**UV-C treatment rover for tabletop strawberries**

**Who and why**
- Growers want to hold back powdery mildew without spraying. The rover drives between two rows at night and doses both with UV-C light.
- 40 rovers a year.

**The crop**
- Row faces stand 500 mm either side of the aisle's middle.
- Lit band at least 0.75 m high.
- The band's middle can be set anywhere from 1.1 to 1.5 m above ground, to within 30 mm. It changes a few times a season.
- The light must reach the tops and undersides of the leaves. Plant shape differs between plots.

**Performance**
- At least 80 J/m² on each row in one pass.
- At least 2.8 km of row per charge.
- 2.5 h of treatment from a 48 V supply, at a draw of about 1,220 W.
- 4 km/h between plots.
- Climbs, and parks unpowered on, a 15° ramp.

**Size and mass**
- At most 1.5 m long and 0.7 m wide, and 1.9 m high when lowered for transport.
- Turns round in a 1.6 m headland.
- At least 120 mm clear under the body.
- At most 200 kg.

**People**
- A stop control at each end and one by radio.
- No UV-C while anyone is within 12 m.
- Lamps out within 5 s of standing still.

**Environment and service**
- Rain, spray and mud; stored outdoors.
- A wheel can be changed from outside.
- Fuses and breakers can be reached without opening the body.

# The design

**What the aisle asks of the machine**

The rows leave 1,000 mm between them, and the rover may fill 700. The hard cases are the turn in a 1.6 m headland, the 15° ramp, and 2.5 h of light from a battery that the machine must carry. I work with 170 kg on four 330 mm tyres.

**One set of lamps for two rows**

Low-pressure 55 W lamps give 17 W each at 254 nm, or 31 %. UV-C LEDs at about 5 % would need several kilowatts for the same light, so they are out.

Two closed panels back to back would need a set of lamps for each row. A centre panel open on both faces lets six lamps serve both rows. A second six would add 330 W and cut the running time to about 2 h.

Four tilting wings with two lamps each aim light down onto the tops and up under the leaves. That makes 14 lamps, 770 W and 238 W of UV-C. I estimate that 33 W reach each row over 1 m of height.

The energy follows: 48 V × 80 Ah × 0.8 / 1,220 W = 2.5 h.

**Turning within its own length**

A steered axle at 35° lock on a 540 mm wheelbase turns about a point 540 / tan 35° = 771 mm off the middle. Its circle is over 2.1 m, so it loses. Four fixed wheels that skid need no steering, and the bumper corners sweep a 1,395 mm circle.

The price is torque. At friction 0.9 each tyre grips with 0.9 × 170 × 9.81 / 4 = 375 N, shared between sideways scrub and forward push. With the wheels 270 mm ahead or behind and 371 mm from the middle, the push is 375 × 270 / 371 = 273 N, which is 45 N m at 165 mm radius.

**Four geared hubs on hollow axles**

Motors inside the body would take the end bays that the drivers and contactors need. The motors therefore go into the wheels.

- **Drive:** a 9 N m motor through a 5:1 planetary set gives 40 N m rated after losses. It gives 80 N m peak with the driver limited to 35 A. The ramp needs 170 × 9.81 × sin 15° × 0.165 / 4 = 18 N m.
- **Brake:** 10 N m on the rotor holds 50 N m at the wheel. Two wheels alone would need 36 N m each on the ramp.
- **Axle:** 42CrMo4, 25 mm with a 12 mm bore for the cable. If a tyre slides fully sideways, the wheel's load and side force put about 94 N m on the axle at the block's face, or 65 MPa, and the axle nut's 25 kN adds 66. At the cable's exit, the outer bearing's 850 N on a 74 mm lever gives about 105 MPa. The weakest section is the thread relief, 17.7 mm across round the bore, where the nut's pull alone makes 188 MPa. Notches and fatigue have to be worked out before release.
- **Bearings:** a 6205 inboard and a 6003 outboard carry the wheel.

**Steel below, aluminium above**

The tub is 2 mm S235, welded, with the 31 kg battery between two bulkheads. Deck, portal and panels are aluminium, which keeps weight off the top. A steel deck of the same 3 mm would add about 10 kg.

Two 60 × 60 × 3 posts carry the lamps. With the 24 kg carrier at its top step, a 1 g side load puts about 11 MPa in the front post at its large cable port.

**Height and tilt by hand**

A powered lift would add weight and cabling for a setting that changes a few times a season. Instead, the carrier bolts to the posts in 50 mm steps, from 1,050 to 1,550 mm.

Twelve M8 bolts at 20 N m pull about 12.5 kN each. Steel spacer tubes take that force, so the aluminium tubes aren't crushed. While the lock bolts are out, the carrier stands on two ball lock pins, and two people lift about 12 kg each.

The wings tilt from 24 to 55° on M8 pivots. A wing of about 3.5 kg needs 6 N m to hold it. Each of its two M5 clamps, at 3.5 kN and friction 0.15, holds about 50 N m at its shortest lever of 95 mm.

**Processes for forty a year**

- **Sheet parts:** laser cut and folded, mostly 2 to 4 mm. Tabs and shared outlines locate many of the welds.
- **Frames:** sawn standard tube, mitred and welded.
- **Wheel shells:** 160 a year, sand cast in A356 and then turned. A die wouldn't pay. Casting asks for draft on the ribs and cores for the cavity.
- **Hub parts:** turned from bar. The stator cup's seats are cut in one chucking, and so are the hub cover's register and bearing seat.
- **Camera pods and lead guards:** printed in nylon.

Motors, gear sets, brakes, battery, lamps, ballasts, sensors and electrical units are bought. The control board is made for the rover.

**Power, stops and cables**

Current passes a fuse, a key isolator and a main contactor, then one contactor for drives and one for lamps. The main fuse and the breakers open through the rear plate. The control board has its breaker there too, because a fuse on the board would lie behind six screws and eight plugs. The five breakers are six modules of 18 mm, or 108 mm under a lid of 120. An inverter feeds seven twin ballasts under the deck cover.

Stop buttons at both ends and a radio stop drop all three contactors and close the brakes. The controller switches the lamps off after 3 s at rest. Lidars and cameras bar the lamps while they see a person within 15 m.

Each wheel has one 9 mm cable, which plugs in under the floor. Seven 6.5 mm lamp cables rise in the front post, cross to the carrier in a hanging loop and run on inside its ring.

**Assembly and service**

1. Weld and coat the tub. Fit axle blocks, power units, battery, electronics tray and side bands.
2. Build each hub on its axle and key it into its block. One nut and one plug release a wheel.
3. Add the deck with bumpers and head units, then the portal, ballast plate and cover.
4. Hang the wings on the ring, lift it between the posts, bolt it up and add the centre panel.

To reach the battery, the carrier goes up two steps, the cover and ballast plate slide out, and the tray is lifted off. That is slow, and it is the price of a low, central battery.

**Check against the brief**

| Target | Verdict |
|---|---|
| 40 a year | Met: no made part needs a die of its own |
| Band 0.75 m | To be tested: the windows span 826 mm at least tilt and 942 at 38°, but the dose at the band's edges is open |
| Middle 1.1 to 1.5 m, within 30 mm | Met: 1,050 to 1,550 in steps of 50, so within 25 |
| Tops and undersides of leaves | To be tested |
| 80 J/m² | To be tested: 33 W / (1 m × 0.361 m/s) = 91 at 1.3 km/h |
| 2.8 km per charge | Met by calculation: 1.3 km/h × 2.5 h = 3.2 km |
| 48 V, 1,220 W, 2.5 h | To be tested: 2.52 h leaves under 1 % on an estimated draw and usable charge. If the draw proves higher or the charge lower, the pack must grow |
| 4 km/h | Met only with a person holding the transmitter's run button: 80 rpm gives 5.0 km/h, but unattended the limit is 2.0. The buyer has yet to say whether someone will walk along |
| 15° ramp | Met: 18 of 40 N m to climb, 36 of 50 to park |
| 1.5 × 0.7 × 1.9 m | Met: 1,350 × 636 × 1,720, with wings at least tilt and carrier at 1,150 or lower |
| 1.6 m headland | Met: 1,395 mm |
| 120 mm clearance | Met: 141 mm |
| 200 kg | Met: 170 kg |
| Stops at both ends and by radio | Met |
| No light within 12 m of a person | To be tested: set to 15 m, but not safety rated |
| Lamps out in 5 s | To be tested: set to 3 s |
| Rain, spray, mud and storage outdoors | To be tested |
| Wheel, fuses and breakers from outside | Met for wheel, main fuse and breakers; missed for the battery's own fuse, which lies inside. Question to the buyer: may it stay in the pack? |

The weak spots are my own trade-offs:

- The person detection isn't safety rated, so no rover is released to treat before the plot has a fence at least 12 m from the lit rows and from the headlands it turns in, and gates that have been tried and put the lamps out when opened. Before each start, someone has to check that the plot is empty.
- At 1,550 mm only two lock bolts a side find holes. The brief's range up to 1,500 has all three.
- Before the two lowest steps, the lower wings must be set to their least tilt. At 1,100 mm, which the brief asks for, their tips would meet the ballast cover at 55°. The light under the leaves has to be tested there with the tilt that is left; if it is too weak, the wings or the cover must change.
- Fully raised and tilted, the wings reach about 2.15 m.
- A turn on the spot takes 45 N m at each wheel, more than the 40 rated, so it has to be short. How long the motors can bear it is still to be calculated from their heating.

design.py (build123d, millimetres) builds the pieces and their assembly, and ends with product, the parts list, where each made piece names the folder of its shop programs. Its other words: bodies: what moves as one, the first standing still; joins: how the copies of a body hold; joints: a tree, each at 0 in the pose drawn; stops: copies that meet at the end of a range; loops: pins that close a linkage; couples: gears, screws, belts and cables; rolls: how it runs on the floor; cables: drawn only; order: each copy with the way it comes from, and how far; show: about six seconds of the product at work; along: threaded on before the wire is fixed; yearly: how many are made in a year; spec: the ratings, loads, sizes and flows of such a product; drives: what moves each axis. Part 1 of 5:

FILE: design.py
"""UV-C treatment rover: a skid-steered base, a portal, and a lamp carrier with one centre panel and four tilting wings."""

import math
from collections import defaultdict
from functools import cache

from build123d import *


# ---------------------------------------------------------------- sizes
THIN, THICK, HEAVY = 2, 3, 4  # sheet thicknesses; a bend's inner radius is one thickness
CLEAR = {3: 3.4, 4: 4.5, 5: 5.5, 6: 6.6, 8: 9, 10: 11}  # ISO 273 clearance holes
CLINCH = {3: 4.2, 4: 5.4, 5: 6.4, 6: 8.7}  # holes for self-clinching nuts
PITCH = {3: 0.5, 4: 0.7, 5: 0.8, 6: 1, 8: 1.25, 10: 1.5}
GROMMET, SMALL_GROMMET, BUSH, BIG_BUSH = 20, 16, 20, 24  # panel holes for grommets and snap bushes
ENTRY, PLUG_ENTRY, BIG_ENTRY, SLIT = 32, 36, 40, 0.2  # split entries: the plugs pass the bare hole, then each cable is laid into the rubber through a slit
SOCKET_HOLE = 20.2  # for a panel socket's M20 x 1.5 thread
POWER_CABLE, MAINS_CABLE, LAMP_CABLE, CORE = 9, 7, 6.5, 2.6  # wheel and charge cables, mains and lamp cables, and a wheel cable's six leads
PORT_RING = 7.5  # the radius on which the outer cables of an entry lie
LAMP_PLUG, WHEEL_PLUG = (28, 23), (17.5, 15)  # outside and coupling thread; the wheel's passes its axle block and nut
NOSE, PLUG_RING, PLUG_TAIL, ELBOW = 12, 10, 40, 26  # a socket's threaded nose, the plug's ring over it and its tail beyond it; the reach of an angled socket
BOSS, STUD, PALM, BARREL = 3, 15, 2, (16, 9, 26)  # a stud terminal's boss and stud; a 16 mm2 lug's palm, and its barrel's offset, diameter and height

# Lower body
BODY_X, BODY_Y, FLOOR_Z, LEDGE_Z, LEDGE_Y = 410, 178, 191, 388, 212
BAND_Y, BAND_LIP_Y = 230, 194
LEDGE_SCREWS = [(x, 199) for x in (-370, 0, 370)]
DECK_SCREWS = [(x, 209) for x in (-370, 0, 370)]
VENT_X, VENT_Z, VENT_W, VENT_SLOT, VENT_PITCH, VENT_ROWS = 300, 399, 78, 4.5, 9, 8
FAN, FAN_DEEP, FAN_HOLES, FAN_Z = 80, 25, 71.5, 437
SILL, SILL_X = 50, 229.5
MARKER_Y, MARKER_Z = 212, 432
ISOLATOR_AT, CHARGE_AT, FUSE_AT = (-140, 312), (90, 312), (-83, 394)  # on the rear end plate
ISOLATOR, ISOLATOR_NECK, ISOLATOR_HOLES, ISOLATOR_STUDS = (58, 40), 34, 46, 28  # behind the plate
CHARGE, CHARGE_FLANGE, CHARGE_HOLES = (36, 40), 50, 38
FUSE, FUSE_LID, FUSE_HOLES, FUSE_STUDS = (90, 40, 37), (60, 28, 10), 76, 50
KEY_AT, RELEASE_AT, BREAKER_AT = (140, 340), (140, 280), (-25, 312)  # mode key, brake release socket and breaker box on that plate
BREAKER, BREAKER_LID, BREAKER_HOLES = (150, 96, 50), (120, 60, 20), (134, 80)
FLOOR_DRAIN_AT, FLOOR_DRAIN = (390, 150), 10
PORT_Z, HEAD_PORT_Y = 468, 135  # cable ports in the end plates
LOOM_X, LOOM_Z, LOOM_HOLES, EARTH_Z = 102.5, 366, 29, 231
LOOM_CLIP, LOOM_WAY = (44, 22), (4, 23, 17)  # the clip's length and depth; the floor, roof and width of its channel
BULKHEAD_X, BULKHEAD_Z, BULKHEAD_LIP, BULKHEAD_LIP_Y = 207, 370, 44, 115
BATTERY = (410, 296, 173)
BAIL_X, BAIL, BAIL_D, BAIL_RECESS = 80, (48, 112), 8, (76, 140, 12)  # its two folding handles: pivot, reach and width, rod, recess
GUIDE_X, GUIDE_W, GUIDE_PLAY, GUIDE_KNEE, GUIDE_TOP, GUIDE_SLOPE = 160, 50, 1.5, 285, 343, 30  # at the battery's sides
MAT, MAT_SET, MAT_W = 6, 4, 15  # the foam under the battery: as cut, as squeezed, and its width
STRAP_W, SHELF_X = 60, 235  # battery strap, and the line of screws on the bulkheads
FLOOR_RIB_Y, FLOOR_RIB_H = 122.5, 32
BUFFER_Y, BUFFER = 95, 20
TRAY_X, TRAY_Y, TRAY_Z, TRAY_LIP = 330, 150, BULKHEAD_Z + BUFFER, 16
MOTOR_PORT = (388, 35)
CONTACTOR, CONTACTOR_X, CONTACTOR_PITCH, CONTACTOR_EARS, CONTACTOR_STUDS = (40, 58), -343, 70, 50, 22
COIL_SOCKET = (12, 20, 45)
BUSBAR = (2 * CONTACTOR_PITCH + 20, 15, 3)
BOARD, BOARD_T, BOARD_AT, BOARD_LIFT = (130, 84), 1.6, (180, -30), 10
BOARD_HOLES = [(x, y) for x in (-60, 0, 60) for y in (-37, 37)]
TERMINALS = {"supply": (47, -1, 2), "logic": (34, -1, 2), "drives": (16.5, -1, 4), "rear head": (-17, -1, 4), "front head": (-41, -1, 4),
             "lamp relay": (45, 1, 4), "fans": (26.5, 1, 4), "beacon": (11, 1, 2), "markers": (-15, 1, 4), "stop relay": (-40, 1, 6)}  # coded plugs: place, edge, poles

# Wheels: sizes along the axle count outward from the axle block's face
WHEEL_X, WHEEL_Z, TYRE_MID, TYRE_W, TREAD_BLOCKS, TREAD_GAP = 270, 165, 77, 109, 40, 2.2
BEAD_R, FLANGE_R, WELL_R, RIM_W, FLANGE_T = 101.2, 111.5, 92, 80, 6
SEAT_W, SEAT_TAPER, HEEL, HUMP = 12, 5, 4, (0.3, 17, 3)  # ETRTO 8 inch rim: bead seat, its taper and its heel; the hump's corner above and beside the heel, and its radius
BEAD_GRIP, COVER_PLAY, SEAT_PLAY = 0.6, 0.08, 0.03  # on the radius: the squeeze of the rubber under the bead's wire, the hub cover's play, that of stator and ring gear
TIGHT = {6205: 0.018, 6003: 0.015, 6804: 0.01}  # on the radius, P7: the outer rings turn under load, and stay pressed in aluminium at 60 C; the bearings have C4 play
DISH_Z, HUB_Z, CAP_Z, RIBS, RIB_T, RIB_ANGLE = 107, 133.5, 138.5, 6, 4, 10
VALVE_R, VALVE_ANGLE, AIR_Z = 86.5, 100, 93
SPOT_FACE, VALVE_SEAL = (12, 1.5), (6.7, 11, 1)  # the valve's seat, and the bonded seal on it
BLOCK_W, BLOCK_L, BLOCK_H = 80, 50, 50
BLOCK_SCREWS = [(x, z) for x in (-27, 27) for z in (-39, -17)]
DOUBLER_T = 5
AXLE_D, AXLE_BORE, AXLE_END, FIT, END_FLOAT = 25, 12, -79, 0.04, 0.2
KEY, KEY_Z = (8, 7, 32), -BLOCK_L / 2  # DIN 6885
AXLE_SLOT = (12, 40, 47)  # cable exit: width, and the centres of its ends
MOUTH_Z, COVER_R, COVER_T, COVER_SCREW_R, CAVITY_R = 26, 97, 5, 90, 81
INNER_BEARING_Z, OUTER_BEARING_Z, ROTOR_BEARING_Z = 17, 118, (54.5, 70)
CUP_Z, CUP_R, CUP_WALL, CUP_SCREW_R = 43, 79, 4, 19
STACK_Z, STACK, STATOR_R, GAP_R, ROTOR_R = 55.5, 25, 75, 58, 49
GEAR_Z, GEAR_W, RING_R, MODULE, SUN, PLANET, RING = 89, 12, 76, 1.25, 24, 36, 96
RATIO = 1 + RING / SUN
PLANET_R = MODULE * (SUN + PLANET) / 2
BRAKE_R, BRAKE_TOP, BRAKE_SCREW_R, DISC_Z, SPLINES = 43, 79, 36, (71, 75), 8
READER_R, READER_HOLES, TUNNEL = 50, 29, (18, 3)  # the leads cross the cup's floor in a tunnel, under brake and guard
CUP_PIN, RING_DOWEL, CARRIER_PIN = (6, 12), (6, 12), 10
O_RING, O_GROOVE = (165, 2), (2.7, 1.5)  # ISO 3601 face groove
SLEEVE_FLANGE = (20, 4)  # bears on the axle block
SUN_DOG, HUB_FLATS = (8, 2.5), 37  # the rotor sleeve drives the sun by a cross slot, and the brake's hub by two flats
SPLINED_Z, SNAP_RING, SNAP_GROOVE, LEAD_IN = 62, (43.1, 1.5), (38.5, 1.6), 0.8  # the brake's hub stands on a snap ring SW 40

# Deck, bumpers and head units
DECK_Z, SKIRT, DECK_X, DECK_Y, NOSE_X = 505, 50, 472, 308, 608
NOSE_Y, UNDER_Z = DECK_X + DECK_Y - NOSE_X, DECK_Z - THICK
HATCH, COAMING, COAMING_SET = (700, 350), (12, 12), 6  # the way to battery and electronics, and the dam round it
HATCH_SEAL = 10  # foam on the dam, as cut
RIB_X, RIB_TAB, RIB_TAB_Z = (358, 415), 10, 485
SKIRT_HOLES = [(459, 490), (459, 470), (386.5, 490), (386.5, 470), (179, 480)]
CORNER_HOLES = [(11, 469), (26, 469)]
PLUG_X, PLUG_Z, PLUG_D = 200, 485, 14
BUMPER_X, BUMPER_D, BUMPER_BEND, BUMPER_END = 675, 25, 50, (92, 45)
SAFETY_EDGE, EDGE_TAPE, EDGE_PORT_Y = 10, 0.1, 130  # the bumper's outer 10 are a rubber safety edge
BUMPER_Z, APRON_Z = DECK_Z - BUMPER_D / 2, 503
BUMPER_SCREWS, BUMPER_SCREW_Z, END_SCREW, END_SCREW_Z = (-100, 0, 100), 482, 32, 489.5
LOOP_X, LOOP_Y, LOOP_Z, LOOP_D, LOOP_BEND = 623, 150, 429, 20, 40
HEAD_BACK, HEAD_FRONT, HEAD_Y, HEAD_SIDE, HEAD_TOP = 488, 605, 169, 130, 652
HEAD_BEND = 4
HEAD_SCREWS = [(520, -205), (520, 205), (575, 0)]
HEAD_PORT = (545, HEAD_PORT_Y)
SIDE_MID, SIGNAL_X, SIGNAL_Z, SIGNAL, SIGNAL_HOLES = 64, 31, 594.5, (68, 22), 77
SONAR_Z, NOSE_SONAR_Z, SONAR_D = 539, 534, 30
LID_SCREW_Z = 641
NOSE_SCREW_Y, SIDE_NOTCH = 100, (104, 1.5)
CAMERA, CAMERA_Z, CAMERA_STUDS = (144, 44), 607, 84
STOP_AT, BUTTONS = (548, -117), [(x, 78) for x in (514, 544, 574)]
DISPLAY_AT, DISPLAY = (545, 0), (70, 110)
POD_X, POD_W, POD_L, POD_Z, POD_SLOPE, POD_SCREW = 483, 64, 214, 411, 40, (474, 97)

# Portal
DRAIN, FRAME_H, FRAME_W, FRAME_END = 2, 20, 40, 438  # the frame stands on washers, and rain runs out under it
FRAME_Z = DECK_Z + DRAIN + FRAME_H
FRAME_Y = DECK_Y - FRAME_W
FRAME_SCREWS = [(x, DECK_Y - FRAME_W / 2) for x in (-390, -280, 0, 280, 390)]
SIDE_DRAINS, END_DRAINS, TUBE_DRAIN = (-415, -140, 140, 415), (-240, 240), 6
POST, POST_X, POST_TOP, POST_HOLES, POST_PITCH, FIRST_HOLE, TUBE_R = 60, 430, 1625, 13, 50, 950, 3
POST_IN, POST_OUT = POST_X - POST / 2, POST_X + POST / 2
LEG_H, LEG_TOP, LEG_Y = 40, 653, 228
LEG_SLOPE = math.degrees(math.atan2(LEG_TOP - FRAME_Z, LEG_Y - POST / 2))
REAR_HOLES, SOCKET_Z, SOCKET_HOLES = (765, 845, 925), 684, 36
TIE_SLOT, TIE_Y, TIE_Z = (10, 3), 19, [1465 - 100 * k for k in range(7)]  # for cable ties, in the posts' outer faces
OUTER_HOLES, POST_PLUG_Z, POST_PLUG_D = [1415 - 200 * k for k in range(4)], 690, 20
LOOP_PORT_Z, FEED_Z, AERIAL_PORT_Z = 900, 553, 1592  # cable holes in the posts
SPACER, SPACER_HOLE = 14, 14.2  # a spacer tube round each M8 bolt in posts and ring, put in from the far side
BOND_X, BOND_PORT_Z, BOND_Z, RING_BOND_Z = POST_X + 15, 810, 850, -130  # earth studs on the front post and the ring
COVER_X, COVER_Y, COVER_FOOT, COVER_CREST, COVER_TOP = 390, 266, 118, 97, 619
COVER_SCREWS = [(x, 250) for x in (-379, 0, 379)]
HANDLE_X, HANDLE_Y, HANDLE_D, HANDLE_KNEE, HANDLE_TIP, HANDLE_BEND = 379, (128, 192), 8, 27, (31, 45), 12
BALLAST, BALLAST_PORT, BALLAST_EARTH, PLATE_LEDGE = (240, 43, 34), (290, 72), (100, 87), 36
BALLAST_PITCH, BALLAST_X, BALLAST_RISE = 48, (-125, 240), 18  # two columns, with their sockets toward the front post
BALLASTS = [(x, (k - 1.5) * BALLAST_PITCH) for x in BALLAST_X for k in range(4)][:-1]
MAINS_BOX, MAINS_BOX_AT, MAINS_RISE = (60, 43, 40), (160, 1.5 * BALLAST_PITCH), 26  # in the eighth place
COVER_LIFT = 45  # so far the cover rises to slide out over ballasts and cables, under the lower wings at their least tilt
DAM = (768, 220)  # round the ballasts
ARM_TIP, ARM_CUT, ARM_DEEP, ARM_SHALLOW, ARM_TAPER = 631, 16, 60, 48, (493, 600)
AERIAL_X, TIP_HOLES = (480, 549, 599), (-12, -36)
LIDAR, LIDAR_X, LIDAR_Z, LIDAR_HOLES, LIDAR_PORT_Z = 65, 552, 746, (48, 36), 757
BRACKET_X, BRACKET_Z, BRACKET_SLOT_X, SHELF_SCREWS = 503, (704, 794), 493, (714, 733)
STOP_BLOCK, STOP_BLOCK_X = (18, 8), POST_X - 18  # on the far faces of the posts
REST_PIN, REST_COLLAR, REST_DROP = (8, 60), (12, 8), 2 * POST_PITCH  # in each post, two holes under the carrier's centre

# Carrier: sizes count from its centre
CARRIER_Z, LIFT = 1150, (-100, 400)
RING_X, RING_Z, RING_W, RING_CUT, RING_SLOPE = 398, 300, 50, 74, 25
STILE_X = RING_X - RING_W / 2
STILE_HOLES = (100, 220)
SADDLE_X, SADDLE_H, SADDLE_SLOT = (338, 448), 130, 4
WELD_NUT, WELD_NUT_HOLE = (14, 6.5, 0.9), 10.5  # DIN 929 M8: across flats, height, pilot; and the hole for its pilot
FOOT_X, FOOT_DROP = POST_IN + 4, REST_DROP - REST_COLLAR[0] / 2  # the far halves stand on the rest pins
LUG_X, LUG_Z, LUG_H = 337, 140, 52
PANEL_X, PANEL_Z, PANEL_DEEP, PANEL_CUT, PANEL_BEND, WINDOW = 324, 245, 56, (47, 21), 8, (508, 380)
RIM_WIDE = 17
PANEL_SCREWS = [(x, s * (PANEL_Z - 10.5)) for x in (-220, 0, 220) for s in (-1, 1)] + [(s * (PANEL_X - 10.5), z) for z in (-90, 90) for s in (-1, 1)]
PANEL_EARS = [(x, s * (WINDOW[1] / 2 - 11)) for x in (-130, 130) for s in (-1, 1)] + [(s * (WINDOW[0] / 2 - 11), z) for z in (-90, 90) for s in (-1, 1)]
PANEL_EARTH = (-280, 183)
PANEL_STUDS = [(280, -150), (280, 150), PANEL_EARTH]
LAMP_PITCH, LAMP_L, LAMP_D, LAMP_TWIN, LAMP_LIFT = 60, 535, 17, 20, 24
PANEL_ROWS = [(k - 2.5) * LAMP_PITCH for k in range(6)]
PANEL_SOCKET, PANEL_CLIPS, HOLDER_HOLES = -282, (-231, 221), (-14, 1)
FINGER_TIPS, FINGER_HOLES = (-220, 210), (-224.5, 214.5)
CLIP_T, CLIP_W, CLIP_WRAP, CLIP_FLARE, CLIP_GRIP = 0.5, 9, 35, 50, 0.2  # strip, width, degrees past the tube's middle, degrees of the lips, preload
CLIP_RIVET = 4
LATCH, LATCH_T, LATCH_BARB = (5, 9.5), 1.2, 0.6  # the holder's two arms catch in the cap's notches
GUARD_T, GUARD_WIRE, GUARD_PITCH, GUARD_RIM, EAR = 1, 1.5, 20, 4, 14

# Wings: x along the lamps, y out from the pivot, z toward the back
PIVOT_Y, PIVOT_Z, TILT = 30, 330, (24, 55)
WINGS = {"upper left": (-1, 1, 24), "upper right": (1, 1, 33), "lower left": (-1, -1, 38), "lower right": (1, -1, 38)}  # side, level, degrees from level
WING_X, WING_Y, WING_MID, WING_FACE, WING_BACK, WING_WINDOW = 312, 120, 183, -26.5, 24.5, (506, 160)
WING_SCREWS = [(x, s * 110) for x in (-220, 0, 220) for s in (-1, 1)] + [(s * 302, y) for y in (-61, 61) for s in (-1, 1)]
WING_EARS = [(x, s * (WING_WINDOW[1] / 2 - 11)) for x in (-120, 120) for s in (-1, 1)] + [(s * (WING_WINDOW[0] / 2 - 11), 0) for s in (-1, 1)]
WING_TABS, WING_TAB = (-215, 0, 215), 20
WING_ROWS, WING_SOCKET, WING_CLIPS = (-LAMP_PITCH / 2, LAMP_PITCH / 2), -267, (-224, 228)
WING_PORT, WING_RISE = (-205, -85), 18  # the socket stands on the hinge's side of the back
REFLECTOR_T, WING_EARTH = 0.8, (-248, 0)
REFLECTOR, REFLECTOR_SLOTS, REFLECTOR_SLOT = (56, 28), (-210, 0, 210), (20, 3, 18)  # half its floor and its depth; the slots' places, and their length, width and depth below the floor
RAIL_L, ARM_L, ARM_FRONT, ARM_X, RAIL_SCREW = 270, 220, -23, 336, (25, -3)
RAIL_BACK = 36
NYLON = 1.6
HORN_X, HORN_Y, HORN_FOOT, HORN_TOP, HORN_PORT = WING_X - NYLON, 48, 266, 366, 278
STAY_X, STAY_Y, STAY_Z, STAY_LIP = ARM_X + HEAVY, 165, (390, 424), 13
STAY_BLOCK, STAY_SCREW = (50, 20), 17
CLAMP_PLATE, CLAMP_HATCH = (80, 142, 31), ((105, 0), 14)  # the plate's span along the arm and its height; the hole in the arm that the bolt goes in by
CLAMP_Z, CLAMP_BACK = 72, (22, -10)  # the stay's slot above the pivot; the bolt behind the pivot at the least and the most tilt
NECK, NECK_SLOT = 5.48, 5.6  # the square of a DIN 603 M5 bolt at its largest, and its slot

ROOT2 = math.sqrt(2)
UP = (Align.CENTER, Align.CENTER, Align.MIN)
X, Y, Z = Vector(1, 0, 0), Vector(0, 1, 0), Vector(0, 0, 1)
ALONG_Y = Plane((0, 0, 0), x_dir=(0, 0, 1), z_dir=(0, 1, 0))  # a sketch on it has the coordinates (z, x)


def sin(degrees):
    return math.sin(math.radians(degrees))


def cos(degrees):
    return math.cos(math.radians(degrees))


def tan(degrees):
    return math.tan(math.radians(degrees))


def polar(r, count, start=0):
    return [(r * cos(start + 360 * k / count), r * sin(start + 360 * k / count)) for k in range(count)]


def both_sides(spots):
    return [(x, s * y) for s in (-1, 1) for x, y in spots]


def both_ends(spots):
    return [(s * x, s * y) for s in (-1, 1) for x, y in spots]


CLAMP_ENDS = [Vector((CLAMP_Z - back * cos(tilt)) / sin(tilt), back) for tilt, back in zip(TILT, CLAMP_BACK)]
CLAMP_WAY = (CLAMP_ENDS[0] - CLAMP_ENDS[1]).normalized()


def clamp_on_arm(tilt):
    """Where the slot of the wing's clamp plate crosses the stay's, out from the pivot and behind it. They cross at 68 to 99 degrees, so the bolt can't wedge."""
    up = Vector(sin(tilt), cos(tilt))
    return CLAMP_ENDS[1] + CLAMP_WAY * ((CLAMP_Z - CLAMP_ENDS[1].dot(up)) / CLAMP_WAY.dot(up))


def clamp_on_stay(tilt):
    return PIVOT_Y + clamp_on_arm(tilt).dot(Vector(cos(tilt), -sin(tilt)))


# ---------------------------------------------------------------- sketch and feature helpers
def filleted(corners, closed=True):
    """Lines and arcs through corners (point, radius)."""
    runs = []
    for k, (p, r) in enumerate(corners):
        if not r:
            runs.append([p])
            continue
        a, b = (corners[k - 1][0] - p).normalized(), (corners[(k + 1) % len(corners)][0] - p).normalized()
        half = a.get_angle(b) / 2
        runs.append([p + a * (r / tan(half)), p + (a + b).normalized() * (r / sin(half) - r), p + b * (r / tan(half))])
    edges = [Edge.make_three_point_arc(*run) for run in runs if len(run) == 3]
    pairs = zip(runs, runs[1:] + runs[:closed])
    return Wire(edges + [Edge.make_line(a[-1], b[0]) for a, b in pairs if (a[-1] - b[0]).length > 1e-6])


def outline(*corners):
    """A face through corners (x, y) or (x, y, radius)."""
    face = Face(filleted([(Vector(*c[:2]), c[2] if len(c) > 2 else 0) for c in corners]))
    return face if face.normal_at().Z > 0 else -face


def turn_at(points, k):
    a, b = points[k] - points[k - 1], points[(k + 1) % len(points)] - points[k]
    return math.degrees(math.atan2(a.cross(b).Z, a.dot(b)))


def beside(corners, by, closed=True):
    """The corners of a line that runs at a distance to the left of the given one."""
    p, out = [Vector(*c[:2]) for c in corners], []
    for k, here in enumerate(p):
        ways = [w.normalized() for w, there in ((here - p[k - 1], closed or k > 0), (p[(k + 1) % len(p)] - here, closed or k < len(p) - 1)) if there]
        a, b = (Z.cross(w) for w in (ways[0], ways[-1]))
        out.append(tuple(here + (a + b) * (by / (1 + a.dot(b))))[:2])
    return out


def folded(t, *corners, r=None):
    """The section of bent sheet: the corners run along one face, and the metal lies to their left."""
    p, r = [Vector(*c) for c in corners], r or t
    left = [None, *(turn_at(p, k) > 0 for k in range(1, len(p) - 1)), None]
    near = [(*c, 0 if s is None else r + t * s) for c, s in zip(corners, left)]
    far = [(*c, 0 if s is None else r + t * (not s)) for c, s in zip(beside(corners, t, False), left)]
    return outline(*near, *far[::-1])


def octagon(x, y, cut_x, cut_y):
    return [(x, cut_y - y), (x, y - cut_y), (x - cut_x, y), (cut_x - x, y), (-x, y - cut_y), (-x, cut_y - y), (cut_x - x, -y), (x - cut_x, -y)]


def rounded(corners, r):
    return outline(*[(*c[:2], r) for c in corners])


def patch(x0, x1, y0, y1, r=0):
    return rounded([(x0, y0), (x1, y0), (x1, y1), (x0, y1)], r)


def pad(at, w, h, r=0):
    return patch(at[0] - w / 2, at[0] + w / 2, at[1] - h / 2, at[1] + h / 2, r)


def slot(a, b, wide):
    a, b = Vector(*a), Vector(*b)
    way = (b - a).normalized() * (wide / 2)
    side = Z.cross(way)
    ends = [Edge.make_three_point_arc(b - side, b + way, b + side), Edge.make_three_point_arc(a + side, a - way, a - side)]
    return Face(Wire([Edge.make_line(a - side, b - side), ends[0], Edge.make_line(b + side, a + side), ends[1]]))


def discs(spots, d):
    return [Face(Wire.make_circle(d / 2, Plane((*s, 0)))) for s in spots]


def prism(faces, start, end, plane=Plane.XY, mode=Mode.ADD):
    """Extrudes sketches between two levels of a plane."""
    faces = faces if isinstance(faces, list) else [faces]
    extrude([plane.offset(start) * f for f in faces], amount=end - start, dir=plane.z_dir, mode=mode)


def cut(faces, start, end, plane=Plane.XY):
    prism(faces, start, end, plane, Mode.SUBTRACT)


def turned(*corners, plane=Plane.XY, mode=Mode.ADD, arc=360):
    """Revolves a profile of (radius, height) corners about the plane's normal."""
    revolve(plane.location * (Plane.XZ * outline(*corners)), Axis(plane.origin, plane.z_dir), arc, mode=mode)


def tapped(spots, d, face, deep, plane=Plane.XY):
    """Blind threads from the level of a face, drilled three pitches deeper; deep has the sign of their way."""
    cut(discs(spots, d), face, face + deep, plane)
    cut(discs(spots, d - PITCH[d]), face, face + deep + math.copysign(3 * PITCH[d], deep), plane)


def drilled(holes):
    for at, way, d, deep, _ in holes:
        cut(discs([(0, 0)], d), -0.5, deep + 0.1, Plane(at, z_dir=way))


def facing(origin, normal):
    """An upright plane: its y is up."""
    return Plane(origin, x_dir=Z.cross(Vector(normal)), z_dir=normal)


def skirted(corners, top, t, depths, flush=()):
    """A plate with its edges folded down. The corners run anticlockwise; depths has a figure for each edge, 0 where it stays flat."""
    p, n = [Vector(*c) for c in corners], len(corners)
    ways = [(p[(k + 1) % n] - p[k]).normalized() for k in range(n)]
    inner = []
    for k in range(n):
        before, after, turn = 2 * t * bool(depths[k - 1]), 2 * t * bool(depths[k]), turn_at(p, k)
        inner.append(p[k] + ways[k] * (before / sin(turn)) - ways[k - 1] * (after / sin(turn)))
    prism(outline(*[tuple(v)[:2] for v in inner]), top - t, top)
    for k, deep in enumerate(depths):
        if deep:
            a, b = inner[k], inner[(k + 1) % n]
            edge = Plane(b, x_dir=ways[k].cross(Z), z_dir=-ways[k])
            relief = [t / 2 * bool(depths[i % n]) for i in (k + 1, k - 1)]
            prism(folded(t, (2 * t, top - deep), (2 * t, top), (-0.5, top)), relief[0], (b - a).length - relief[1], edge)
            close = [(t * tan(turn_at(p, j % n) / 2) - 0.2) * bool(depths[i % n]) for i, j in ((k + 1, k + 1), (k - 1, k))]
            prism(patch(t, 2 * t, top - deep, top - 2 * t - 1), -close[0], (b - a).length + close[1], edge)


def box_tube(w, h, wall, length, start=0, end=0):
    """A length of rectangular tube along x, w along y; the ends are mitred by so many degrees."""
    reach = length / 2 + w
    prism(pad((0, 0), w, h, TUBE_R), -reach, reach, Plane.YZ)
    cut(pad((0, 0), w - 2 * wall, h - 2 * wall, max(TUBE_R - wall, 0)), -reach, reach, Plane.YZ)
    ends = [(x + tan(m) * y, y) for x, m, ys in ((-length / 2, start, (0.51 * w, -0.51 * w)), (length / 2, end, (-0.51 * w, 0.51 * w))) for y in ys]
    prism(outline(*ends), -h, h, mode=Mode.INTERSECT)


def bar_path(points, radius):
    return filleted([(Vector(p), radius if 0 < k < len(points) - 1 else 0) for k, p in enumerate(points)], False)


def bent_bar(points, radius, d, wall=0):
    start = Plane(points[0], z_dir=Vector(points[1]) - Vector(points[0]))
    sweep(Face(Wire.make_circle(d / 2, start), [Wire.make_circle(d / 2 - wall, start)] if wall else []), bar_path(points, radius))


def hexagon(across):
    return outline(*polar(across / 2 / cos(30), 6))


def pair(pitch, angle=0):
    return polar(pitch / 2, 2, angle)


def stud_terminals(spots, d, face, way):
    """Threaded studs on bosses, from a face; way is +1 or -1."""
    prism(discs(spots, 2 * d + 2), face, face + way * BOSS)
    prism(discs(spots, d), face, face + way * (BOSS + STUD))


def lug_cheeks(spots, d, face):
    """Two ribs beside each stud, which keep its lug from turning with the nut."""
    prism([pad((x + s * (d + 1.7), y), 2, 16) for x, y in spots for s in (-1, 1)], face - BOSS - PALM + 0.5, face)


def nose_tip(reach, rise):
    """Where the nose of a socket that looks along -x ends."""
    return facing((-reach, 0, rise), -X)


def socket_nose(plug, tip, length):
    r = plug[1] / 2
    turned((0, -length), (r, -length), (r, -0.6), (r - 0.6, 0), (0, 0), plane=tip)
    cut(pad((0, r), 2, 6), -5, 0, tip)  # its key


# ---------------------------------------------------------------- lower body
# Bought electrical units: rating, case, grams, colour, places. Each has two M4 holes underneath
FLOOR_UNITS = {
    "Motor driver": ("dual hub servo driver 48 V, 2 x 20 A, 40 A peak, CAN, safe torque off, clamp terminals 16 and 4 mm2, with brake and encoder leads passed through", (96, 150, 32), 450, "black paint", [(-261, 0, 180), (261, 0)]),
    "Precharge unit": ("two-channel precharge unit 48 V, each a relay and 22 ohm, 1 s", (52, 40, 58), 140, "grey plastic", [(-283, -98)]),
    "Converter": ("DC converter 48 V to 24 V, 15 A, 360 W", (46, 110, 36), 380, "aluminium", [(346, 0)]),
}
TRAY_UNITS = {
    "Inverter": ("sine inverter 48 V to 230 V, 2000 W", (300, 150, 80), 3600, "#b3261e paint", [(-60, -65)]),
    "Computer": ("fanless navigation computer 24 V, 40 W", (150, 110, 55), 1100, "black paint", [(-135, 80)]),
    "Router": ("4G and Wi-Fi router with a switch that feeds 24 V over Ethernet, 6 W", (100, 76, 30), 280, "grey paint", [(5, 80)]),
    "GNSS receiver": ("twin-antenna RTK receiver 24 V, 3 W", (60, 80, 26), 160, "aluminium", [(-288, -40)]),
    "Inertial unit": ("inertial unit 24 V, 1 W, CAN", (44, 44, 22), 70, "#d9731a paint", [(-288, 45)]),
    "Safety relay": ("configurable two-channel safety controller 24 V, 10 W, 40 sinking inputs, 4 encoder inputs, 12 safe outputs of 4 A", (156, 100, 74), 900, "yellow plastic", [(143, 94)]),
    "Radio stop": ("safety radio stop receiver 868 MHz, 24 V, 2 W, two channels, with start and hold-to-run outputs, sold with its hand and gate transmitters", (60, 50, 26), 150, "yellow plastic", [(290, 112)]),
    "Lamp relay": ("solid-state relay 230 V, 25 A, 24 V input, with load current monitor", (46, 60, 28), 110, "black plastic", [(290, 50)]),
}
UNITS = {**FLOOR_UNITS, **TRAY_UNITS}
SOCKETS = defaultdict(set)  # on each unit, as the cables claim them: place, the way that it looks, and kind
CODED, MAINS, PHASE_CLAMP, POWER_CLAMP = (10, 9, 5), (20, 16, 10), (12, 9, 10), (18, 16, 16)  # length, width and height of the two sockets, and of the clamps for 4 and 16 mm2


def unit_holes(size, places=((0, 0),)):
    return [(x + s * (size[0] / 2 - 10), y + s * (size[1] / 2 - 10)) for x, y, *_ in places for s in (-1, 1)]


def all_unit_holes(units):
    return [spot for _, size, _, _, places in units.values() for spot in unit_holes(size, places)]


def unit_frame(name, copy=0):
    x, y, *turn = UNITS[name][4][copy]
    return Pos(x, y, (FLOOR_Z if name in FLOOR_UNITS else TRAY_Z) + THIN) * Rot(0, 0, sum(turn))


CONTACTORS = [(CONTACTOR_X, k * CONTACTOR_PITCH) for k in (1, 0, -1)]  # main, drives, lamps
FLOOR_SCREWS = all_unit_holes(FLOOR_UNITS) + [(x, y + ear) for x, y in CONTACTORS for _, ear in pair(CONTACTOR_EARS, 90)]
BUSBAR_X, BUSBAR_Z = CONTACTOR_X - CONTACTOR_STUDS / 2, FLOOR_Z + THIN + CONTACTOR[1] + BOSS
BUSBAR_HOLES = [((y, 0, BUSBAR[2] / 2), -Z, CLEAR[6], BUSBAR[2], False) for _, y in CONTACTORS]
AXLE_BOLTS = [(s * WHEEL_X + x, side * (BODY_Y + z)) for s in (-1, 1) for side in (-1, 1) for x, z in BLOCK_SCREWS]
MOTOR_PORTS = both_sides(both_ends([MOTOR_PORT]))
FLOOR_DRAINS = both_sides(both_ends([FLOOR_DRAIN_AT]))
BREAKER_SCREWS = [(x * BREAKER_HOLES[0] / 2, y * BREAKER_HOLES[1] / 2) for x in (-1, 1) for y in (-1, 1)]
CHARGE_SCREWS = [(x * CHARGE_HOLES / 2, y * CHARGE_HOLES / 2) for x in (-1, 1) for y in (-1, 1)]
REAR_FITTINGS = {"Mode key": KEY_AT, "Release socket": RELEASE_AT}
REAR_UNITS = {"Breaker box": (BREAKER_AT, 4, BREAKER_SCREWS), "Isolator": (ISOLATOR_AT, 5, pair(ISOLATOR_HOLES, 90)), "Charge socket": (CHARGE_AT, 4, CHARGE_SCREWS),
              "Fuse holder": (FUSE_AT, 4, pair(FUSE_HOLES))}  # behind the plate, on their gaskets: place, thread and screws
BUFFERS = both_sides([(-SHELF_X, BUFFER_Y), (SHELF_X, BUFFER_Y)])
STANDOFFS = [(BOARD_AT[0] + x, BOARD_AT[1] + y) for x, y in BOARD_HOLES]
LOOM_CLIPS = [(-LOOM_X, -1), (-LOOM_X, 1), (LOOM_X, 1)]  # place and side
LOOM_SCREWS = {side: [(x + u, LOOM_Z) for x, wall in LOOM_CLIPS if wall == side for u, _ in pair(LOOM_HOLES)] for side in (-1, 1)}
FAN_SCREWS = [(s * FAN_HOLES / 2, FAN_HOLES / 2) for s in (-1, 1)]
VENT_SCREWS = [(s * VENT_X + x, FAN_Z + z) for s in (-1, 1) for x, z in FAN_SCREWS]


@cache
def make_tub():
    half = [(BODY_Y, FLOOR_Z), (BODY_Y, LEDGE_Z - THIN), (LEDGE_Y, LEDGE_Z - THIN)]
    with BuildPart() as tub:
        prism(folded(THIN, *[(-y, z) for y, z in half[::-1]], *half), THIN - BODY_X, BODY_X - THIN, Plane.YZ)
        cut(discs(AXLE_BOLTS, CLEAR[10]) + discs(MOTOR_PORTS, SOCKET_HOLE) + discs(FLOOR_SCREWS, CLEAR[4]), FLOOR_Z, FLOOR_Z + THIN)
        cut(discs(FLOOR_DRAINS, FLOOR_DRAIN), FLOOR_Z, FLOOR_Z + THIN)
        cut(discs(both_sides(LEDGE_SCREWS), CLEAR[5]), LEDGE_Z - THIN, LEDGE_Z)
        cut(discs(LOOM_SCREWS[-1] + [(0, EARTH_Z)], CLEAR[4]), BODY_Y - THIN, BODY_Y, Plane.XZ)
        cut(discs(LOOM_SCREWS[1], CLEAR[4]), -BODY_Y, THIN - BODY_Y, Plane.XZ)
    return tub.part


def end_plate(side, fittings):
    half = [(BODY_Y, FLOOR_Z, 2 * THIN), (BODY_Y, LEDGE_Z, 1), (BAND_Y, LEDGE_Z, 2 * THIN), (BAND_Y, UNDER_Z, 2 * THIN)]
    with BuildPart() as plate:
        prism(outline(*half, *[(-y, z, r) for y, z, r in half[::-1]]), 0, THIN, Plane.YZ)
        ports = discs([(0, PORT_Z), (side * HEAD_PORT_Y, PORT_Z)], ENTRY)
        cut(ports + discs([(-MARKER_Y, MARKER_Z), (MARKER_Y, MARKER_Z)], CLEAR[8]) + fittings, 0, THIN, Plane.YZ)
    return plate.part


@cache
def make_front_plate():
    return end_plate(-1, [])


@cache
def make_rear_plate():
    screws = [face for (y, z), d, spots in REAR_UNITS.values() for face in discs([(y + u, z + v) for u, v in spots], CLEAR[d])]
    necks = discs(REAR_FITTINGS.values(), 22.3) + discs([ISOLATOR_AT], ISOLATOR_NECK + 0.5) + discs([CHARGE_AT], CHARGE[0] + 0.5)
    lids = [pad(at, lid[0] + 1, lid[1] + 1, 4) for at, lid in ((BREAKER_AT, BREAKER_LID), (FUSE_AT, FUSE_LID))]
    return end_plate(1, necks + lids + screws)


@cache
def make_bulkhead():
    """Cross wall at each end of the battery."""
    y, low, shoulder = BODY_Y - THIN, FLOOR_Z + THIN, BULKHEAD_Z - 2 * THIN
    with BuildPart() as wall:
        prism(outline((8 - y, low), (y - 8, low), (y, low + 8), (y, shoulder - 24), (y - 24, shoulder), (24 - y, shoulder), (-y, shoulder - 24), (-y, low + 8)), BULKHEAD_X, BULKHEAD_X + THIN, Plane.YZ)
        prism(folded(THIN, (BULKHEAD_X + BULKHEAD_LIP, BULKHEAD_Z), (BULKHEAD_X, BULKHEAD_Z), (BULKHEAD_X, shoulder - 10)), -BULKHEAD_LIP_Y, BULKHEAD_LIP_Y, Plane.XZ)
        cut([pad((s * 75, 280), 110, 110, 20) for s in (-1, 1)], BULKHEAD_X, BULKHEAD_X + THIN, Plane.YZ)
        cut(discs([(SHELF_X, y) for y in (-BUFFER_Y, 0, BUFFER_Y)], CLINCH[6]), BULKHEAD_Z - THIN, BULKHEAD_Z)
    return wall.part


@cache
def make_floor_rib():
    """Takes the axle block's inner edge from bulkhead to end plate; the side wall takes its outer edge."""
    start, end, clip = BULKHEAD_X + THIN, BODY_X - THIN, 6
    with BuildPart() as rib:
        prism(outline((start + clip, 0), (end - clip, 0), (end, clip), (end, FLOOR_RIB_H), (start, FLOOR_RIB_H), (start, clip)), -THICK / 2, THICK / 2, Plane.XZ)
    return rib.part


@cache
def make_sill():
    with BuildPart() as sill:
        box_tube(SILL, SILL, THIN, 2 * SILL_X)
    return sill.part


@cache
def make_band():
    with BuildPart() as band:
        prism(folded(THIN, (BODY_Y + 4, LEDGE_Z), (BAND_Y, LEDGE_Z), (BAND_Y, UNDER_Z), (BAND_LIP_Y, UNDER_Z)), THIN + 0.3 - BODY_X, BODY_X - THIN - 0.3, Plane.YZ)
        vents = [pad((x, VENT_Z + k * VENT_PITCH), VENT_W, VENT_SLOT, 1) for x in (-VENT_X, VENT_X) for k in range(VENT_ROWS)]
        cut(vents + discs(VENT_SCREWS, CLEAR[4]), -BAND_Y, THIN - BAND_Y, Plane.XZ)
        cut(discs(LEDGE_SCREWS, CLINCH[5]), LEDGE_Z, LEDGE_Z + THIN)
        cut(discs(DECK_SCREWS, CLINCH[6]), UNDER_Z - THIN, UNDER_Z)
    return band.part


@cache
def make_battery_mat():
    """A frame of closed-cell foam, drawn as cut: the strap squeezes it by a third."""
    with BuildPart() as mat:
        prism(pad((0, 0), *BATTERY[:2], 12), 0, MAT)
        cut(pad((0, 0), BATTERY[0] - 2 * MAT_W, BATTERY[1] - 2 * MAT_W, 5), 0, MAT)
    return mat.part


@cache
def make_battery_guide():
    """Leads the pack in, and stops it sideways short of the loom."""
    y, wall = BATTERY[1] / 2 + GUIDE_PLAY, BODY_Y - 2 * THIN
    with BuildPart() as guide:
        prism(folded(THIN, (wall, GUIDE_TOP), (wall, GUIDE_KNEE + (wall - y) / tan(GUIDE_SLOPE)), (y, GUIDE_KNEE), (y, FLOOR_Z + THIN)), -GUIDE_W / 2, GUIDE_W / 2, Plane.YZ)
    return guide.part


@cache
def make_battery_strap():
    """A channel that presses the pack onto its mat."""
    with BuildPart() as strap:
        prism(folded(THIN, (-STRAP_W / 2, 14), (-STRAP_W / 2, 0), (STRAP_W / 2, 0), (STRAP_W / 2, 14)), -SHELF_X - 15, SHELF_X + 15, Plane.YZ)
        cut(discs([(-SHELF_X, 0), (SHELF_X, 0)], CLEAR[6]), 0, THIN)
    return strap.part


@cache
def make_tray():
    """Carries the electronics above the battery."""
    with BuildPart() as tray:
        prism(folded(THIN, (-TRAY_Y, TRAY_LIP), (-TRAY_Y, 0), (TRAY_Y, 0), (TRAY_Y, TRAY_LIP)), -TRAY_X, TRAY_X, Plane.YZ)
        cut(discs(BUFFERS, CLEAR[6]) + discs(all_unit_holes(TRAY_UNITS), CLEAR[4]) + discs(STANDOFFS, CLINCH[3]), 0, THIN)
    return tray.part


@cache
def make_control_board():
    """Vehicle controller: CAN, monitors of stop circuit and lamp current, and outputs for lamps, brakes, fans, beacon and marker lamps."""
    with BuildPart() as board:
        prism(pad((0, 0), *BOARD), 0, BOARD_T)
        cut(discs(BOARD_HOLES, 3.2), 0, BOARD_T)
    return board.part


def unit_case(size, sockets=()):
    """The case of a bought electrical unit, with ribs on top, clamps for single cores, and sockets whose keys differ from their neighbours'."""
    length, wide, high = size
    with BuildPart() as unit:
        prism(pad((0, 0), length, wide, 3), 0, high)
        ribs = min(int(wide / 12) - 1, 9)
        cut([pad((0, (k - (ribs - 1) / 2) * 12), length - 24, 6) for k in range(ribs)], high - high // 6, high)
        cut(discs(unit_holes(size), 4), 0, 10)
        for k, (at, way, kind) in enumerate(sockets):
            (long, broad, proud), seat = kind, Plane(at, x_dir=X if way[2] else Z, z_dir=way)
            prism(pad((0, 0), long, broad), -(high // 6) * way[2], proud, seat)
            if kind in (PHASE_CLAMP, POWER_CLAMP):
                cut(discs([(0, 0)], broad / 2), long / 2 - 2, long / 2, Plane(seat.origin + seat.z_dir * (proud / 2), z_dir=seat.x_dir))  # its screw
            else:
                cut(pad(((-1) ** k * long / 2, 2.5 * (k // 2 % 3 - 1)), 2, 2), 0, proud, seat)
    return unit.part


@cache
def make_unit(name):
    return unit_case(UNITS[name][1], sorted(SOCKETS[name]))


@cache
def make_contactor():
    """Two M6 studs with a barrier between them, and a socket for coil and mirror contact."""
    (d, high), (*coil, mouth) = CONTACTOR, COIL_SOCKET
    with BuildPart() as contactor:
        turned((0, 0), (d / 2, 0), (d / 2, high, 1.5), (0, high))
        prism(slot(*pair(CONTACTOR_EARS, 90), 12), 0, 10)
        cut(discs(pair(CONTACTOR_EARS, 90), 4), 0, 10)
        stud_terminals(pair(CONTACTOR_STUDS), 6, high, 1)
        prism(pad((0, 0), 2, 26), high, high + 12)
        prism(pad(coil, *CODED[:2]), mouth - 20, mouth)
        cut(pad((coil[0] + CODED[0] / 2, coil[1]), 2, 2), mouth - 5, mouth)
    return contactor.part


@cache
def make_busbar():
    """From the main contactor to the other two."""
    with BuildPart() as bar:
        Box(*BUSBAR)
        drilled(BUSBAR_HOLES)
    return bar.part


@cache
def make_lug(d):
    """An angled tube lug, as crimped."""
    offset, barrel, high = BARREL
    with BuildPart() as lug:
        prism(slot((0, 0), (offset - d + barrel / 2, 0), 2 * d + 1), 0, PALM)
        prism(discs([(offset, 0)], barrel), 0, high)
        cut(discs([(0, 0)], d + 0.4), 0, PALM)
    return lug.part


def plugged_case(size, rise):
    with BuildPart() as unit:
        add(unit_case(size))
        socket_nose(LAMP_PLUG, nose_tip(size[0] / 2 + NOSE, rise), NOSE)
    return unit.part


@cache
def make_ballast():
    return plugged_case(BALLAST, BALLAST_RISE)


@cache
def make_mains_box():
    return plugged_case(MAINS_BOX, MAINS_RISE)


def angled_socket(plug, rise):
    with BuildPart() as socket:
        turned((0, -16), (9.4, -16), (10, -15.4), (10, 0), (14, 0), (14, 3), (12.5, 3), (12.5, rise + 14, 2), (0, rise + 14))
        socket_nose(plug, nose_tip(ELBOW, rise), ELBOW)
    return socket.part


@cache
def make_wheel_socket():
    """Under the floor, level with the axles."""
    return angled_socket(WHEEL_PLUG, FLOOR_Z - WHEEL_Z)


@cache
def make_cable_plug(size):
    """Its origin is the tip of the socket's nose."""
    r, bore = size[0] / 2, size[1] / 2
    with BuildPart() as plug:
        turned((bore, -PLUG_RING), (r - 0.5, -PLUG_RING), (r, 0.5 - PLUG_RING), (r, 8), (r - 2, 9), (r - 2, 28), (5.5, PLUG_TAIL), (0, PLUG_TAIL), (0, 0.5), (bore, 0.5))
    return plug.part


PLUS_POST, MINUS_POST, CHARGE_PORT, DATA_PORT, SHROUD = (180, -58), (-180, -58), (180, 58), (180, -118), (22, 13)  # each at the end that its cable leaves by
BAIL_Z = BATTERY[2] - BAIL_RECESS[2] + BAIL_D / 2


@cache
def make_battery():
    (long, wide, deep), top = BAIL_RECESS, BATTERY[2]
    with BuildPart() as pack:
        prism(pad((0, 0), *BATTERY[:2], 12), 0, top)
        prism(discs([PLUS_POST, MINUS_POST, CHARGE_PORT, DATA_PORT], SHROUD[0]), top, top + SHROUD[1])  # shrouded M8 terminals, and two plugs
        cut([pad((s * (BAIL_X - BAIL_D + long / 2), 0), long, wide, 3) for s in (-1, 1)], top - deep, top)
        for s in (-1, 1):  # the handles' eyes
            cut(discs([(-BAIL_X, BAIL_Z), (BAIL_X, BAIL_Z)], BAIL_D + 0.4), s * wide / 2, s * (wide / 2 + 12.5), Plane.XZ)
    return pack.part


@cache
def make_battery_handle():
    """Folded flat under the strap. Swung up, the two take two people's hands or a hoist's hooks."""
    reach, wide = BAIL
    half = [(BAIL_X, BAIL_RECESS[1] / 2 + 12, BAIL_Z), (BAIL_X, wide / 2, BAIL_Z), (BAIL_X + reach, wide / 2, BAIL_Z)]
    with BuildPart() as bail:
        bent_bar(half + [(x, -y, z) for x, y, z in half[::-1]], 10, BAIL_D)
    return bail.part

@cache
def make_loom_clip():
    """Holds the cables along the wall, out of the battery's way."""
    (long, deep), (floor, roof, wide) = LOOM_CLIP, LOOM_WAY
    with BuildPart() as clip:
        prism(patch(-long / 2, long / 2, -6, roof + 3, 2), 0, deep)
        cut(patch(floor, roof, (deep - wide) / 2, (deep + wide) / 2, 1), -long / 2, long / 2, Plane.YZ)
        cut(pad((roof + 2, deep / 2), 6, 6), -long / 2, long / 2, Plane.YZ)  # its throat
        cut(discs(pair(LOOM_HOLES), 4), 0, 10)
    return clip.part


@cache
def make_buffer():
    with BuildPart() as buffer:
        turned((0, -10), (3, -10), (3, 0), (10, 0), (10, 2), (9, BUFFER / 2), (10, BUFFER - 2), (10, BUFFER), (3, BUFFER), (3, BUFFER - 8), (0, BUFFER - 8))
    return buffer.part


@cache
def make_fan():
    with BuildPart() as fan:
        prism(pad((0, 0), FAN, FAN, 4), 0, FAN_DEEP)
        cut(discs([(0, 0)], FAN - 4), 3, FAN_DEEP)  # the filter mat closes the outer side
        cut(discs(FAN_SCREWS, 4), 0, 10)
        prism(discs([(0, 0)], 34), 3, FAN_DEEP - 1)
        for k in range(7):
            with Locations(Rot(0, 0, 360 * k / 7) * Location((25.5, 0, 14), (45, 0, 0))):
                Box(21, 20, 1.2)
    return fan.part


@cache
def make_exit_filter():
    with BuildPart() as grille:
        prism(pad((0, 0), FAN, FAN, 4), 0, 11)
        cut(discs([(0, 0)], FAN - 4), 3, 11)
        cut(discs(FAN_SCREWS, 4), 0, 10)
    return grille.part


@cache
def make_fuse_holder():
    """Its lid stands through the rear plate: the fuse is changed from outside."""
    with BuildPart() as holder:
        prism(pad((0, 0), *FUSE[:2], 4), -FUSE[2], 0)
        prism(pad((0, 0), *FUSE_LID[:2], 4), 0, FUSE_LID[2])
        fillet(holder.faces().sort_by(Axis.Z)[-1].edges(), 2)
        cut(discs(pair(FUSE_HOLES), 4), -10, 0)
        stud_terminals(pair(FUSE_STUDS), 6, -FUSE[2], -1)
        lug_cheeks(pair(FUSE_STUDS), 6, -FUSE[2])
    return holder.part


@cache
def make_marker_lamp():
    with BuildPart() as lamp:
        prism(pad((0, 7), 24, 60, 4), 0, 20)
        fillet(lamp.faces().sort_by(Axis.Z)[-1].edges(), 3)
        prism(discs([(0, 0)], 8), -12, 0)
    return lamp.part


@cache
def make_isolator():
    (d, deep), neck = ISOLATOR, ISOLATOR_NECK / 2
    with BuildPart() as switch:
        turned((0, -deep), (d / 2, -deep, 3), (d / 2, 0), (neck, 0), (neck, THIN + 3), (13, THIN + 7), (0, THIN + 7))
        prism(pad((0, 0), 6, 26, 2), THIN + 7, THIN + 14)
        cut(discs(pair(ISOLATOR_HOLES, 90), 5), -10, 0)
        stud_terminals(pair(ISOLATOR_STUDS, 90), 8, -deep, -1)
        lug_cheeks(pair(ISOLATOR_STUDS, 90), 8, -deep)
    return switch.part


@cache
def make_charge_socket():
    r, deep = CHARGE[0] / 2, CHARGE[1]
    with BuildPart() as socket:
        turned((0, -deep), (r, -deep, 2), (r, THIN + 14, 2), (0, THIN + 14))
        prism(pad((0, 0), CHARGE_FLANGE, CHARGE_FLANGE, 6), -10, 0)
        cut(discs(CHARGE_SCREWS, 4), -10, 0)
    return socket.part


@cache
def make_release_socket():
    with BuildPart() as socket:
        turned((0, -30), (10, -30), (10, -14), (11, -14), (11, 0), (16, 0), (16, 3), (14, 3), (14, 14, 2), (0, 14))
    return socket.part


@cache
def make_mode_key():
    with BuildPart() as switch:
        turned((0, -30), (10, -30), (10, -14), (11, -14), (11, 0), (15, 0), (15, 2), (13, 8, 1), (0, 8))
        cut(pad((0, 0), 2, 9), 3, 8)
    return switch.part


@cache
def make_breaker_box():
    """It lies behind the rear plate on its gasket; its hinged lid stands through."""
    with BuildPart() as box:
        prism(pad((0, 0), *BREAKER[:2], 4), -BREAKER[2], 0)
        prism(pad((0, 0), *BREAKER_LID[:2], 4), 0, BREAKER_LID[2])
        fillet(box.faces().sort_by(Axis.Z)[-1].edges(), 2)
        cut(discs(BREAKER_SCREWS, 4), -10, 0)
    return box.part


@cache
def make_drain_valve():
    """A duckbill: water runs out, and spray stays out."""
    r = FLOOR_DRAIN / 2
    with BuildPart() as valve:
        turned((0.5, 10), (1.5, 10), (r - 1, 2), (r + 2, 2, 0.8), (r + 2, 0), (r, 0), (r, -THIN), (r + 0.8, -THIN), (r - 0.8, -THIN - 1), (r - 2, -THIN - 1), (r - 2, 2))
    return valve.part


# ---------------------------------------------------------------- wheel: a geared hub motor on a fixed axle
RIM_IN, RIM_OUT = TYRE_MID - RIM_W / 2, TYRE_MID + RIM_W / 2
COVER_Z, CUP_FLOOR, GEAR_TOP = MOUTH_Z + COVER_T, CUP_Z + CUP_WALL, GEAR_Z + GEAR_W
VALVE_AT, VALVE_Z = (VALVE_R * cos(VALVE_ANGLE), VALVE_R * sin(VALVE_ANGLE)), DISH_Z - SPOT_FACE[1]
HUB_SCREWS, CUP_SCREWS, BRAKE_SCREWS = polar(COVER_SCREW_R, 6, 30), polar(CUP_SCREW_R, 4, 45), polar(BRAKE_SCREW_R, 3, 30)
READER_SCREWS, CUP_PINS = [(s * READER_HOLES / 2, READER_R) for s in (-1, 1)], polar(CUP_SCREW_R, 2)
CUP_HOLES = [(CUP_SCREWS, CLEAR[5]), (BRAKE_SCREWS, CLEAR[4]), (READER_SCREWS, CLEAR[3]), ([(0, READER_R)], 6), (CUP_PINS, CUP_PIN[0])]
BLOCK_THREAD, HUB_THREAD, VALVE_THREAD, PIN_DEEP, KEYWAY_TOP = 22, 13, 9, 9, AXLE_D / 2 + 3.3
PLANETS = polar(PLANET_R, 3, VALVE_ANGLE)  # the valve shows from outside where one of the carrier's pins goes
CLIP_Z, DOG_Z = ROTOR_BEARING_Z[1] + 7, GEAR_Z - 1 - SUN_DOG[1]

# Turned profiles, as (radius, height)
SHAFT_R, SEAT_END = (AXLE_D - FIT) / 2, 1.5 - BLOCK_L
AXLE_INBOARD = [(9, AXLE_END), (10, AXLE_END + 1), (10, SEAT_END), (SHAFT_R - 0.5, SEAT_END), (SHAFT_R, SEAT_END + 0.5), (SHAFT_R, INNER_BEARING_Z - 1), (AXLE_D / 2, INNER_BEARING_Z - 0.5), (AXLE_D / 2, 32), (15.5, 32), (15.5, 33), (25.5, 33), (26, 33.5)]
AXLE_OUTBOARD = [(8, OUTER_BEARING_Z + 10), (8.5, OUTER_BEARING_Z + 9.5), (8.5, OUTER_BEARING_Z - END_FLOAT), (9.7, OUTER_BEARING_Z - END_FLOAT), (9.7, CLIP_Z + 4), (10, CLIP_Z + 3), (10, ROTOR_BEARING_Z[0]), (11.7, ROTOR_BEARING_Z[0]),
                 (11.7, CUP_FLOOR + 2), (SHAFT_R, CUP_FLOOR + 1), (SHAFT_R, CUP_Z), (25.5, CUP_Z), (26, CUP_Z - 0.5)]
AXLE_GROOVES = [(8.85, SEAT_END - 3, SEAT_END), (9.5, CLIP_Z, CLIP_Z + 1.3)]  # thread relief and circlip groove
AXLE_BORE_END = 40
SLEEVE_OUTSIDE = [(SLEEVE_FLANGE[0] - 0.5, 0), (SLEEVE_FLANGE[0], 0.5), SLEEVE_FLANGE, (15, SLEEVE_FLANGE[1]), (15, INNER_BEARING_Z - 1.5), (14.5, INNER_BEARING_Z)]
SLEEVE_RELIEF = (14.5, 2)  # a round groove at the flange, for the grinding wheel: its root and its width
CUP_OUTSIDE = [(CUP_R - 0.5, GEAR_TOP), (CUP_R, GEAR_TOP - 0.5), (CUP_R, CUP_Z + 1), (CUP_R - 1, CUP_Z)]
CUP_INSIDE = [(RING_R + 0.5, GEAR_TOP), (RING_R + SEAT_PLAY, GEAR_TOP - 0.5), (RING_R + SEAT_PLAY, GEAR_Z), (STATOR_R + SEAT_PLAY, GEAR_Z), (STATOR_R + SEAT_PLAY, STACK_Z), (STATOR_R - 2, STACK_Z), (STATOR_R - 2, CUP_FLOOR),
              (AXLE_D / 2 + 1.5, CUP_FLOOR), (AXLE_D / 2, CUP_FLOOR - 1.5), (AXLE_D / 2, CUP_Z)]
DRUM_Z, DRUM_R, WEB_Z, ROTOR_HUB_R = ROTOR_BEARING_Z[0], ROTOR_R - 0.02, (80, 85), 20
ROTOR_OUTSIDE = [(DRUM_R - 0.5, DRUM_Z), (DRUM_R, DRUM_Z + 0.5), (DRUM_R, STACK_Z + STACK + 2), (ROTOR_R + 2, STACK_Z + STACK + 2), (ROTOR_R + 2, WEB_Z[1]), (ROTOR_HUB_R + 2, WEB_Z[1]), (ROTOR_HUB_R + 2, GEAR_Z - 1)]
ROTOR_INSIDE = [(16.4, GEAR_Z - 1), (16 - TIGHT[6804], GEAR_Z - 1.4), (16 - TIGHT[6804], ROTOR_BEARING_Z[1]), (14, ROTOR_BEARING_Z[1]), (14, DRUM_Z + 7), (16 - TIGHT[6804], DRUM_Z + 7), (16 - TIGHT[6804], DRUM_Z + 0.4), (16.4, DRUM_Z)]
ROTOR_POCKET = (ROTOR_HUB_R - 0.02, ROTOR_R - 3.5)
COVER_OUTSIDE = [(30, 8), (31, 9), (31, MOUTH_Z - 5), (36, MOUTH_Z), (COVER_R - 0.6, MOUTH_Z), (COVER_R - COVER_PLAY, MOUTH_Z + 0.5), (COVER_R - COVER_PLAY, COVER_Z - 0.5), (COVER_R - 0.6, COVER_Z), (45, COVER_Z), (45, COVER_Z + 1)]
COVER_INSIDE = [(26.5, COVER_Z + 1), (26 - TIGHT[6205], COVER_Z + 0.5), (26 - TIGHT[6205], INNER_BEARING_Z), (22, INNER_BEARING_Z), (22, 15.5), (23.5, 15.5), (23.5, 8.5), (24, 8)]
BEAD_SEAT = [(BEAD_R, 0, HEEL), (BEAD_R - SEAT_W * tan(SEAT_TAPER), SEAT_W, 3), (BEAD_R + HUMP[0], *HUMP[1:])]  # from a flange: heel, taper and hump
WELL = [(WELL_R - 3, RIM_IN + 23, 3), (WELL_R - 3, AIR_Z - 12, 3), (WELL_R, AIR_Z - 8, 3), (WELL_R, AIR_Z + 3.5, 2.5)]
RIM_BED = [(FLANGE_R, RIM_IN, 2), *[(r, RIM_IN + z, bend) for r, z, bend in BEAD_SEAT], *WELL, *[(r, RIM_OUT - z, bend) for r, z, bend in BEAD_SEAT[::-1]], (FLANGE_R, RIM_OUT, 2)]
RIM_OUTSIDE = [(100, MOUTH_Z), (100, RIM_IN - FLANGE_T), (FLANGE_R - 1.5, RIM_IN - FLANGE_T), (FLANGE_R, RIM_IN - FLANGE_T + 1.5), *RIM_BED,
               (FLANGE_R, RIM_OUT + FLANGE_T - 1.5), (FLANGE_R - 1.5, RIM_OUT + FLANGE_T)]
DISH = [(99.5, RIM_OUT + FLANGE_T), (98.5, RIM_OUT + 1, 2), (93, RIM_OUT + 1), (92, DISH_Z, 2.5), (77, DISH_Z, 2.5), (76, DISH_Z + 4, 1.5), (66.5, DISH_Z + 4, 2.5), (65, HUB_Z - 7, 2),
        (56, HUB_Z - 7, 2), (54, HUB_Z, 4), (22.5, HUB_Z, 2), (22, CAP_Z, 2), (0, CAP_Z)]
SHELL_INSIDE = [(COVER_R + 0.5, MOUTH_Z), (COVER_R, MOUTH_Z + 0.5), (COVER_R, COVER_Z), (CAVITY_R + 0.5, COVER_Z), (CAVITY_R, COVER_Z + 0.5), (CAVITY_R, GEAR_TOP + 0.5), (CAVITY_R - 1, GEAR_TOP + 1.5),
                (58, GEAR_TOP + 1.5), (58, OUTER_BEARING_Z), (18, OUTER_BEARING_Z), (17.5 - TIGHT[6003], OUTER_BEARING_Z + 0.5), (17.5 - TIGHT[6003], OUTER_BEARING_Z + 10), (14, OUTER_BEARING_Z + 10), (14, OUTER_BEARING_Z + 12), (0, OUTER_BEARING_Z + 12)]
AIR_WAY = facing((0, 0, AIR_Z), (*VALVE_AT, 0))
DOWEL_WAY = Plane.YZ.shift_origin((0, 0, GEAR_Z + GEAR_W / 2))


@cache
def make_axle_block():
    top = FLOOR_Z - WHEEL_Z
    with BuildPart() as block:
        prism(patch(-BLOCK_W / 2, BLOCK_W / 2, top - BLOCK_H, top), -BLOCK_L, 0)
        turned((0, 0), (AXLE_D / 2 + 0.5, 0), (AXLE_D / 2, -0.5), (AXLE_D / 2, -BLOCK_L), (0, -BLOCK_L), mode=Mode.SUBTRACT)
        cut(patch(0, KEYWAY_TOP, -KEY[0] / 2, KEY[0] / 2), -BLOCK_L, 0)  # DIN 6885 keyway
        tapped([(z, x) for x, z in BLOCK_SCREWS], 10, top, -BLOCK_THREAD, ALONG_Y)
    return block.part
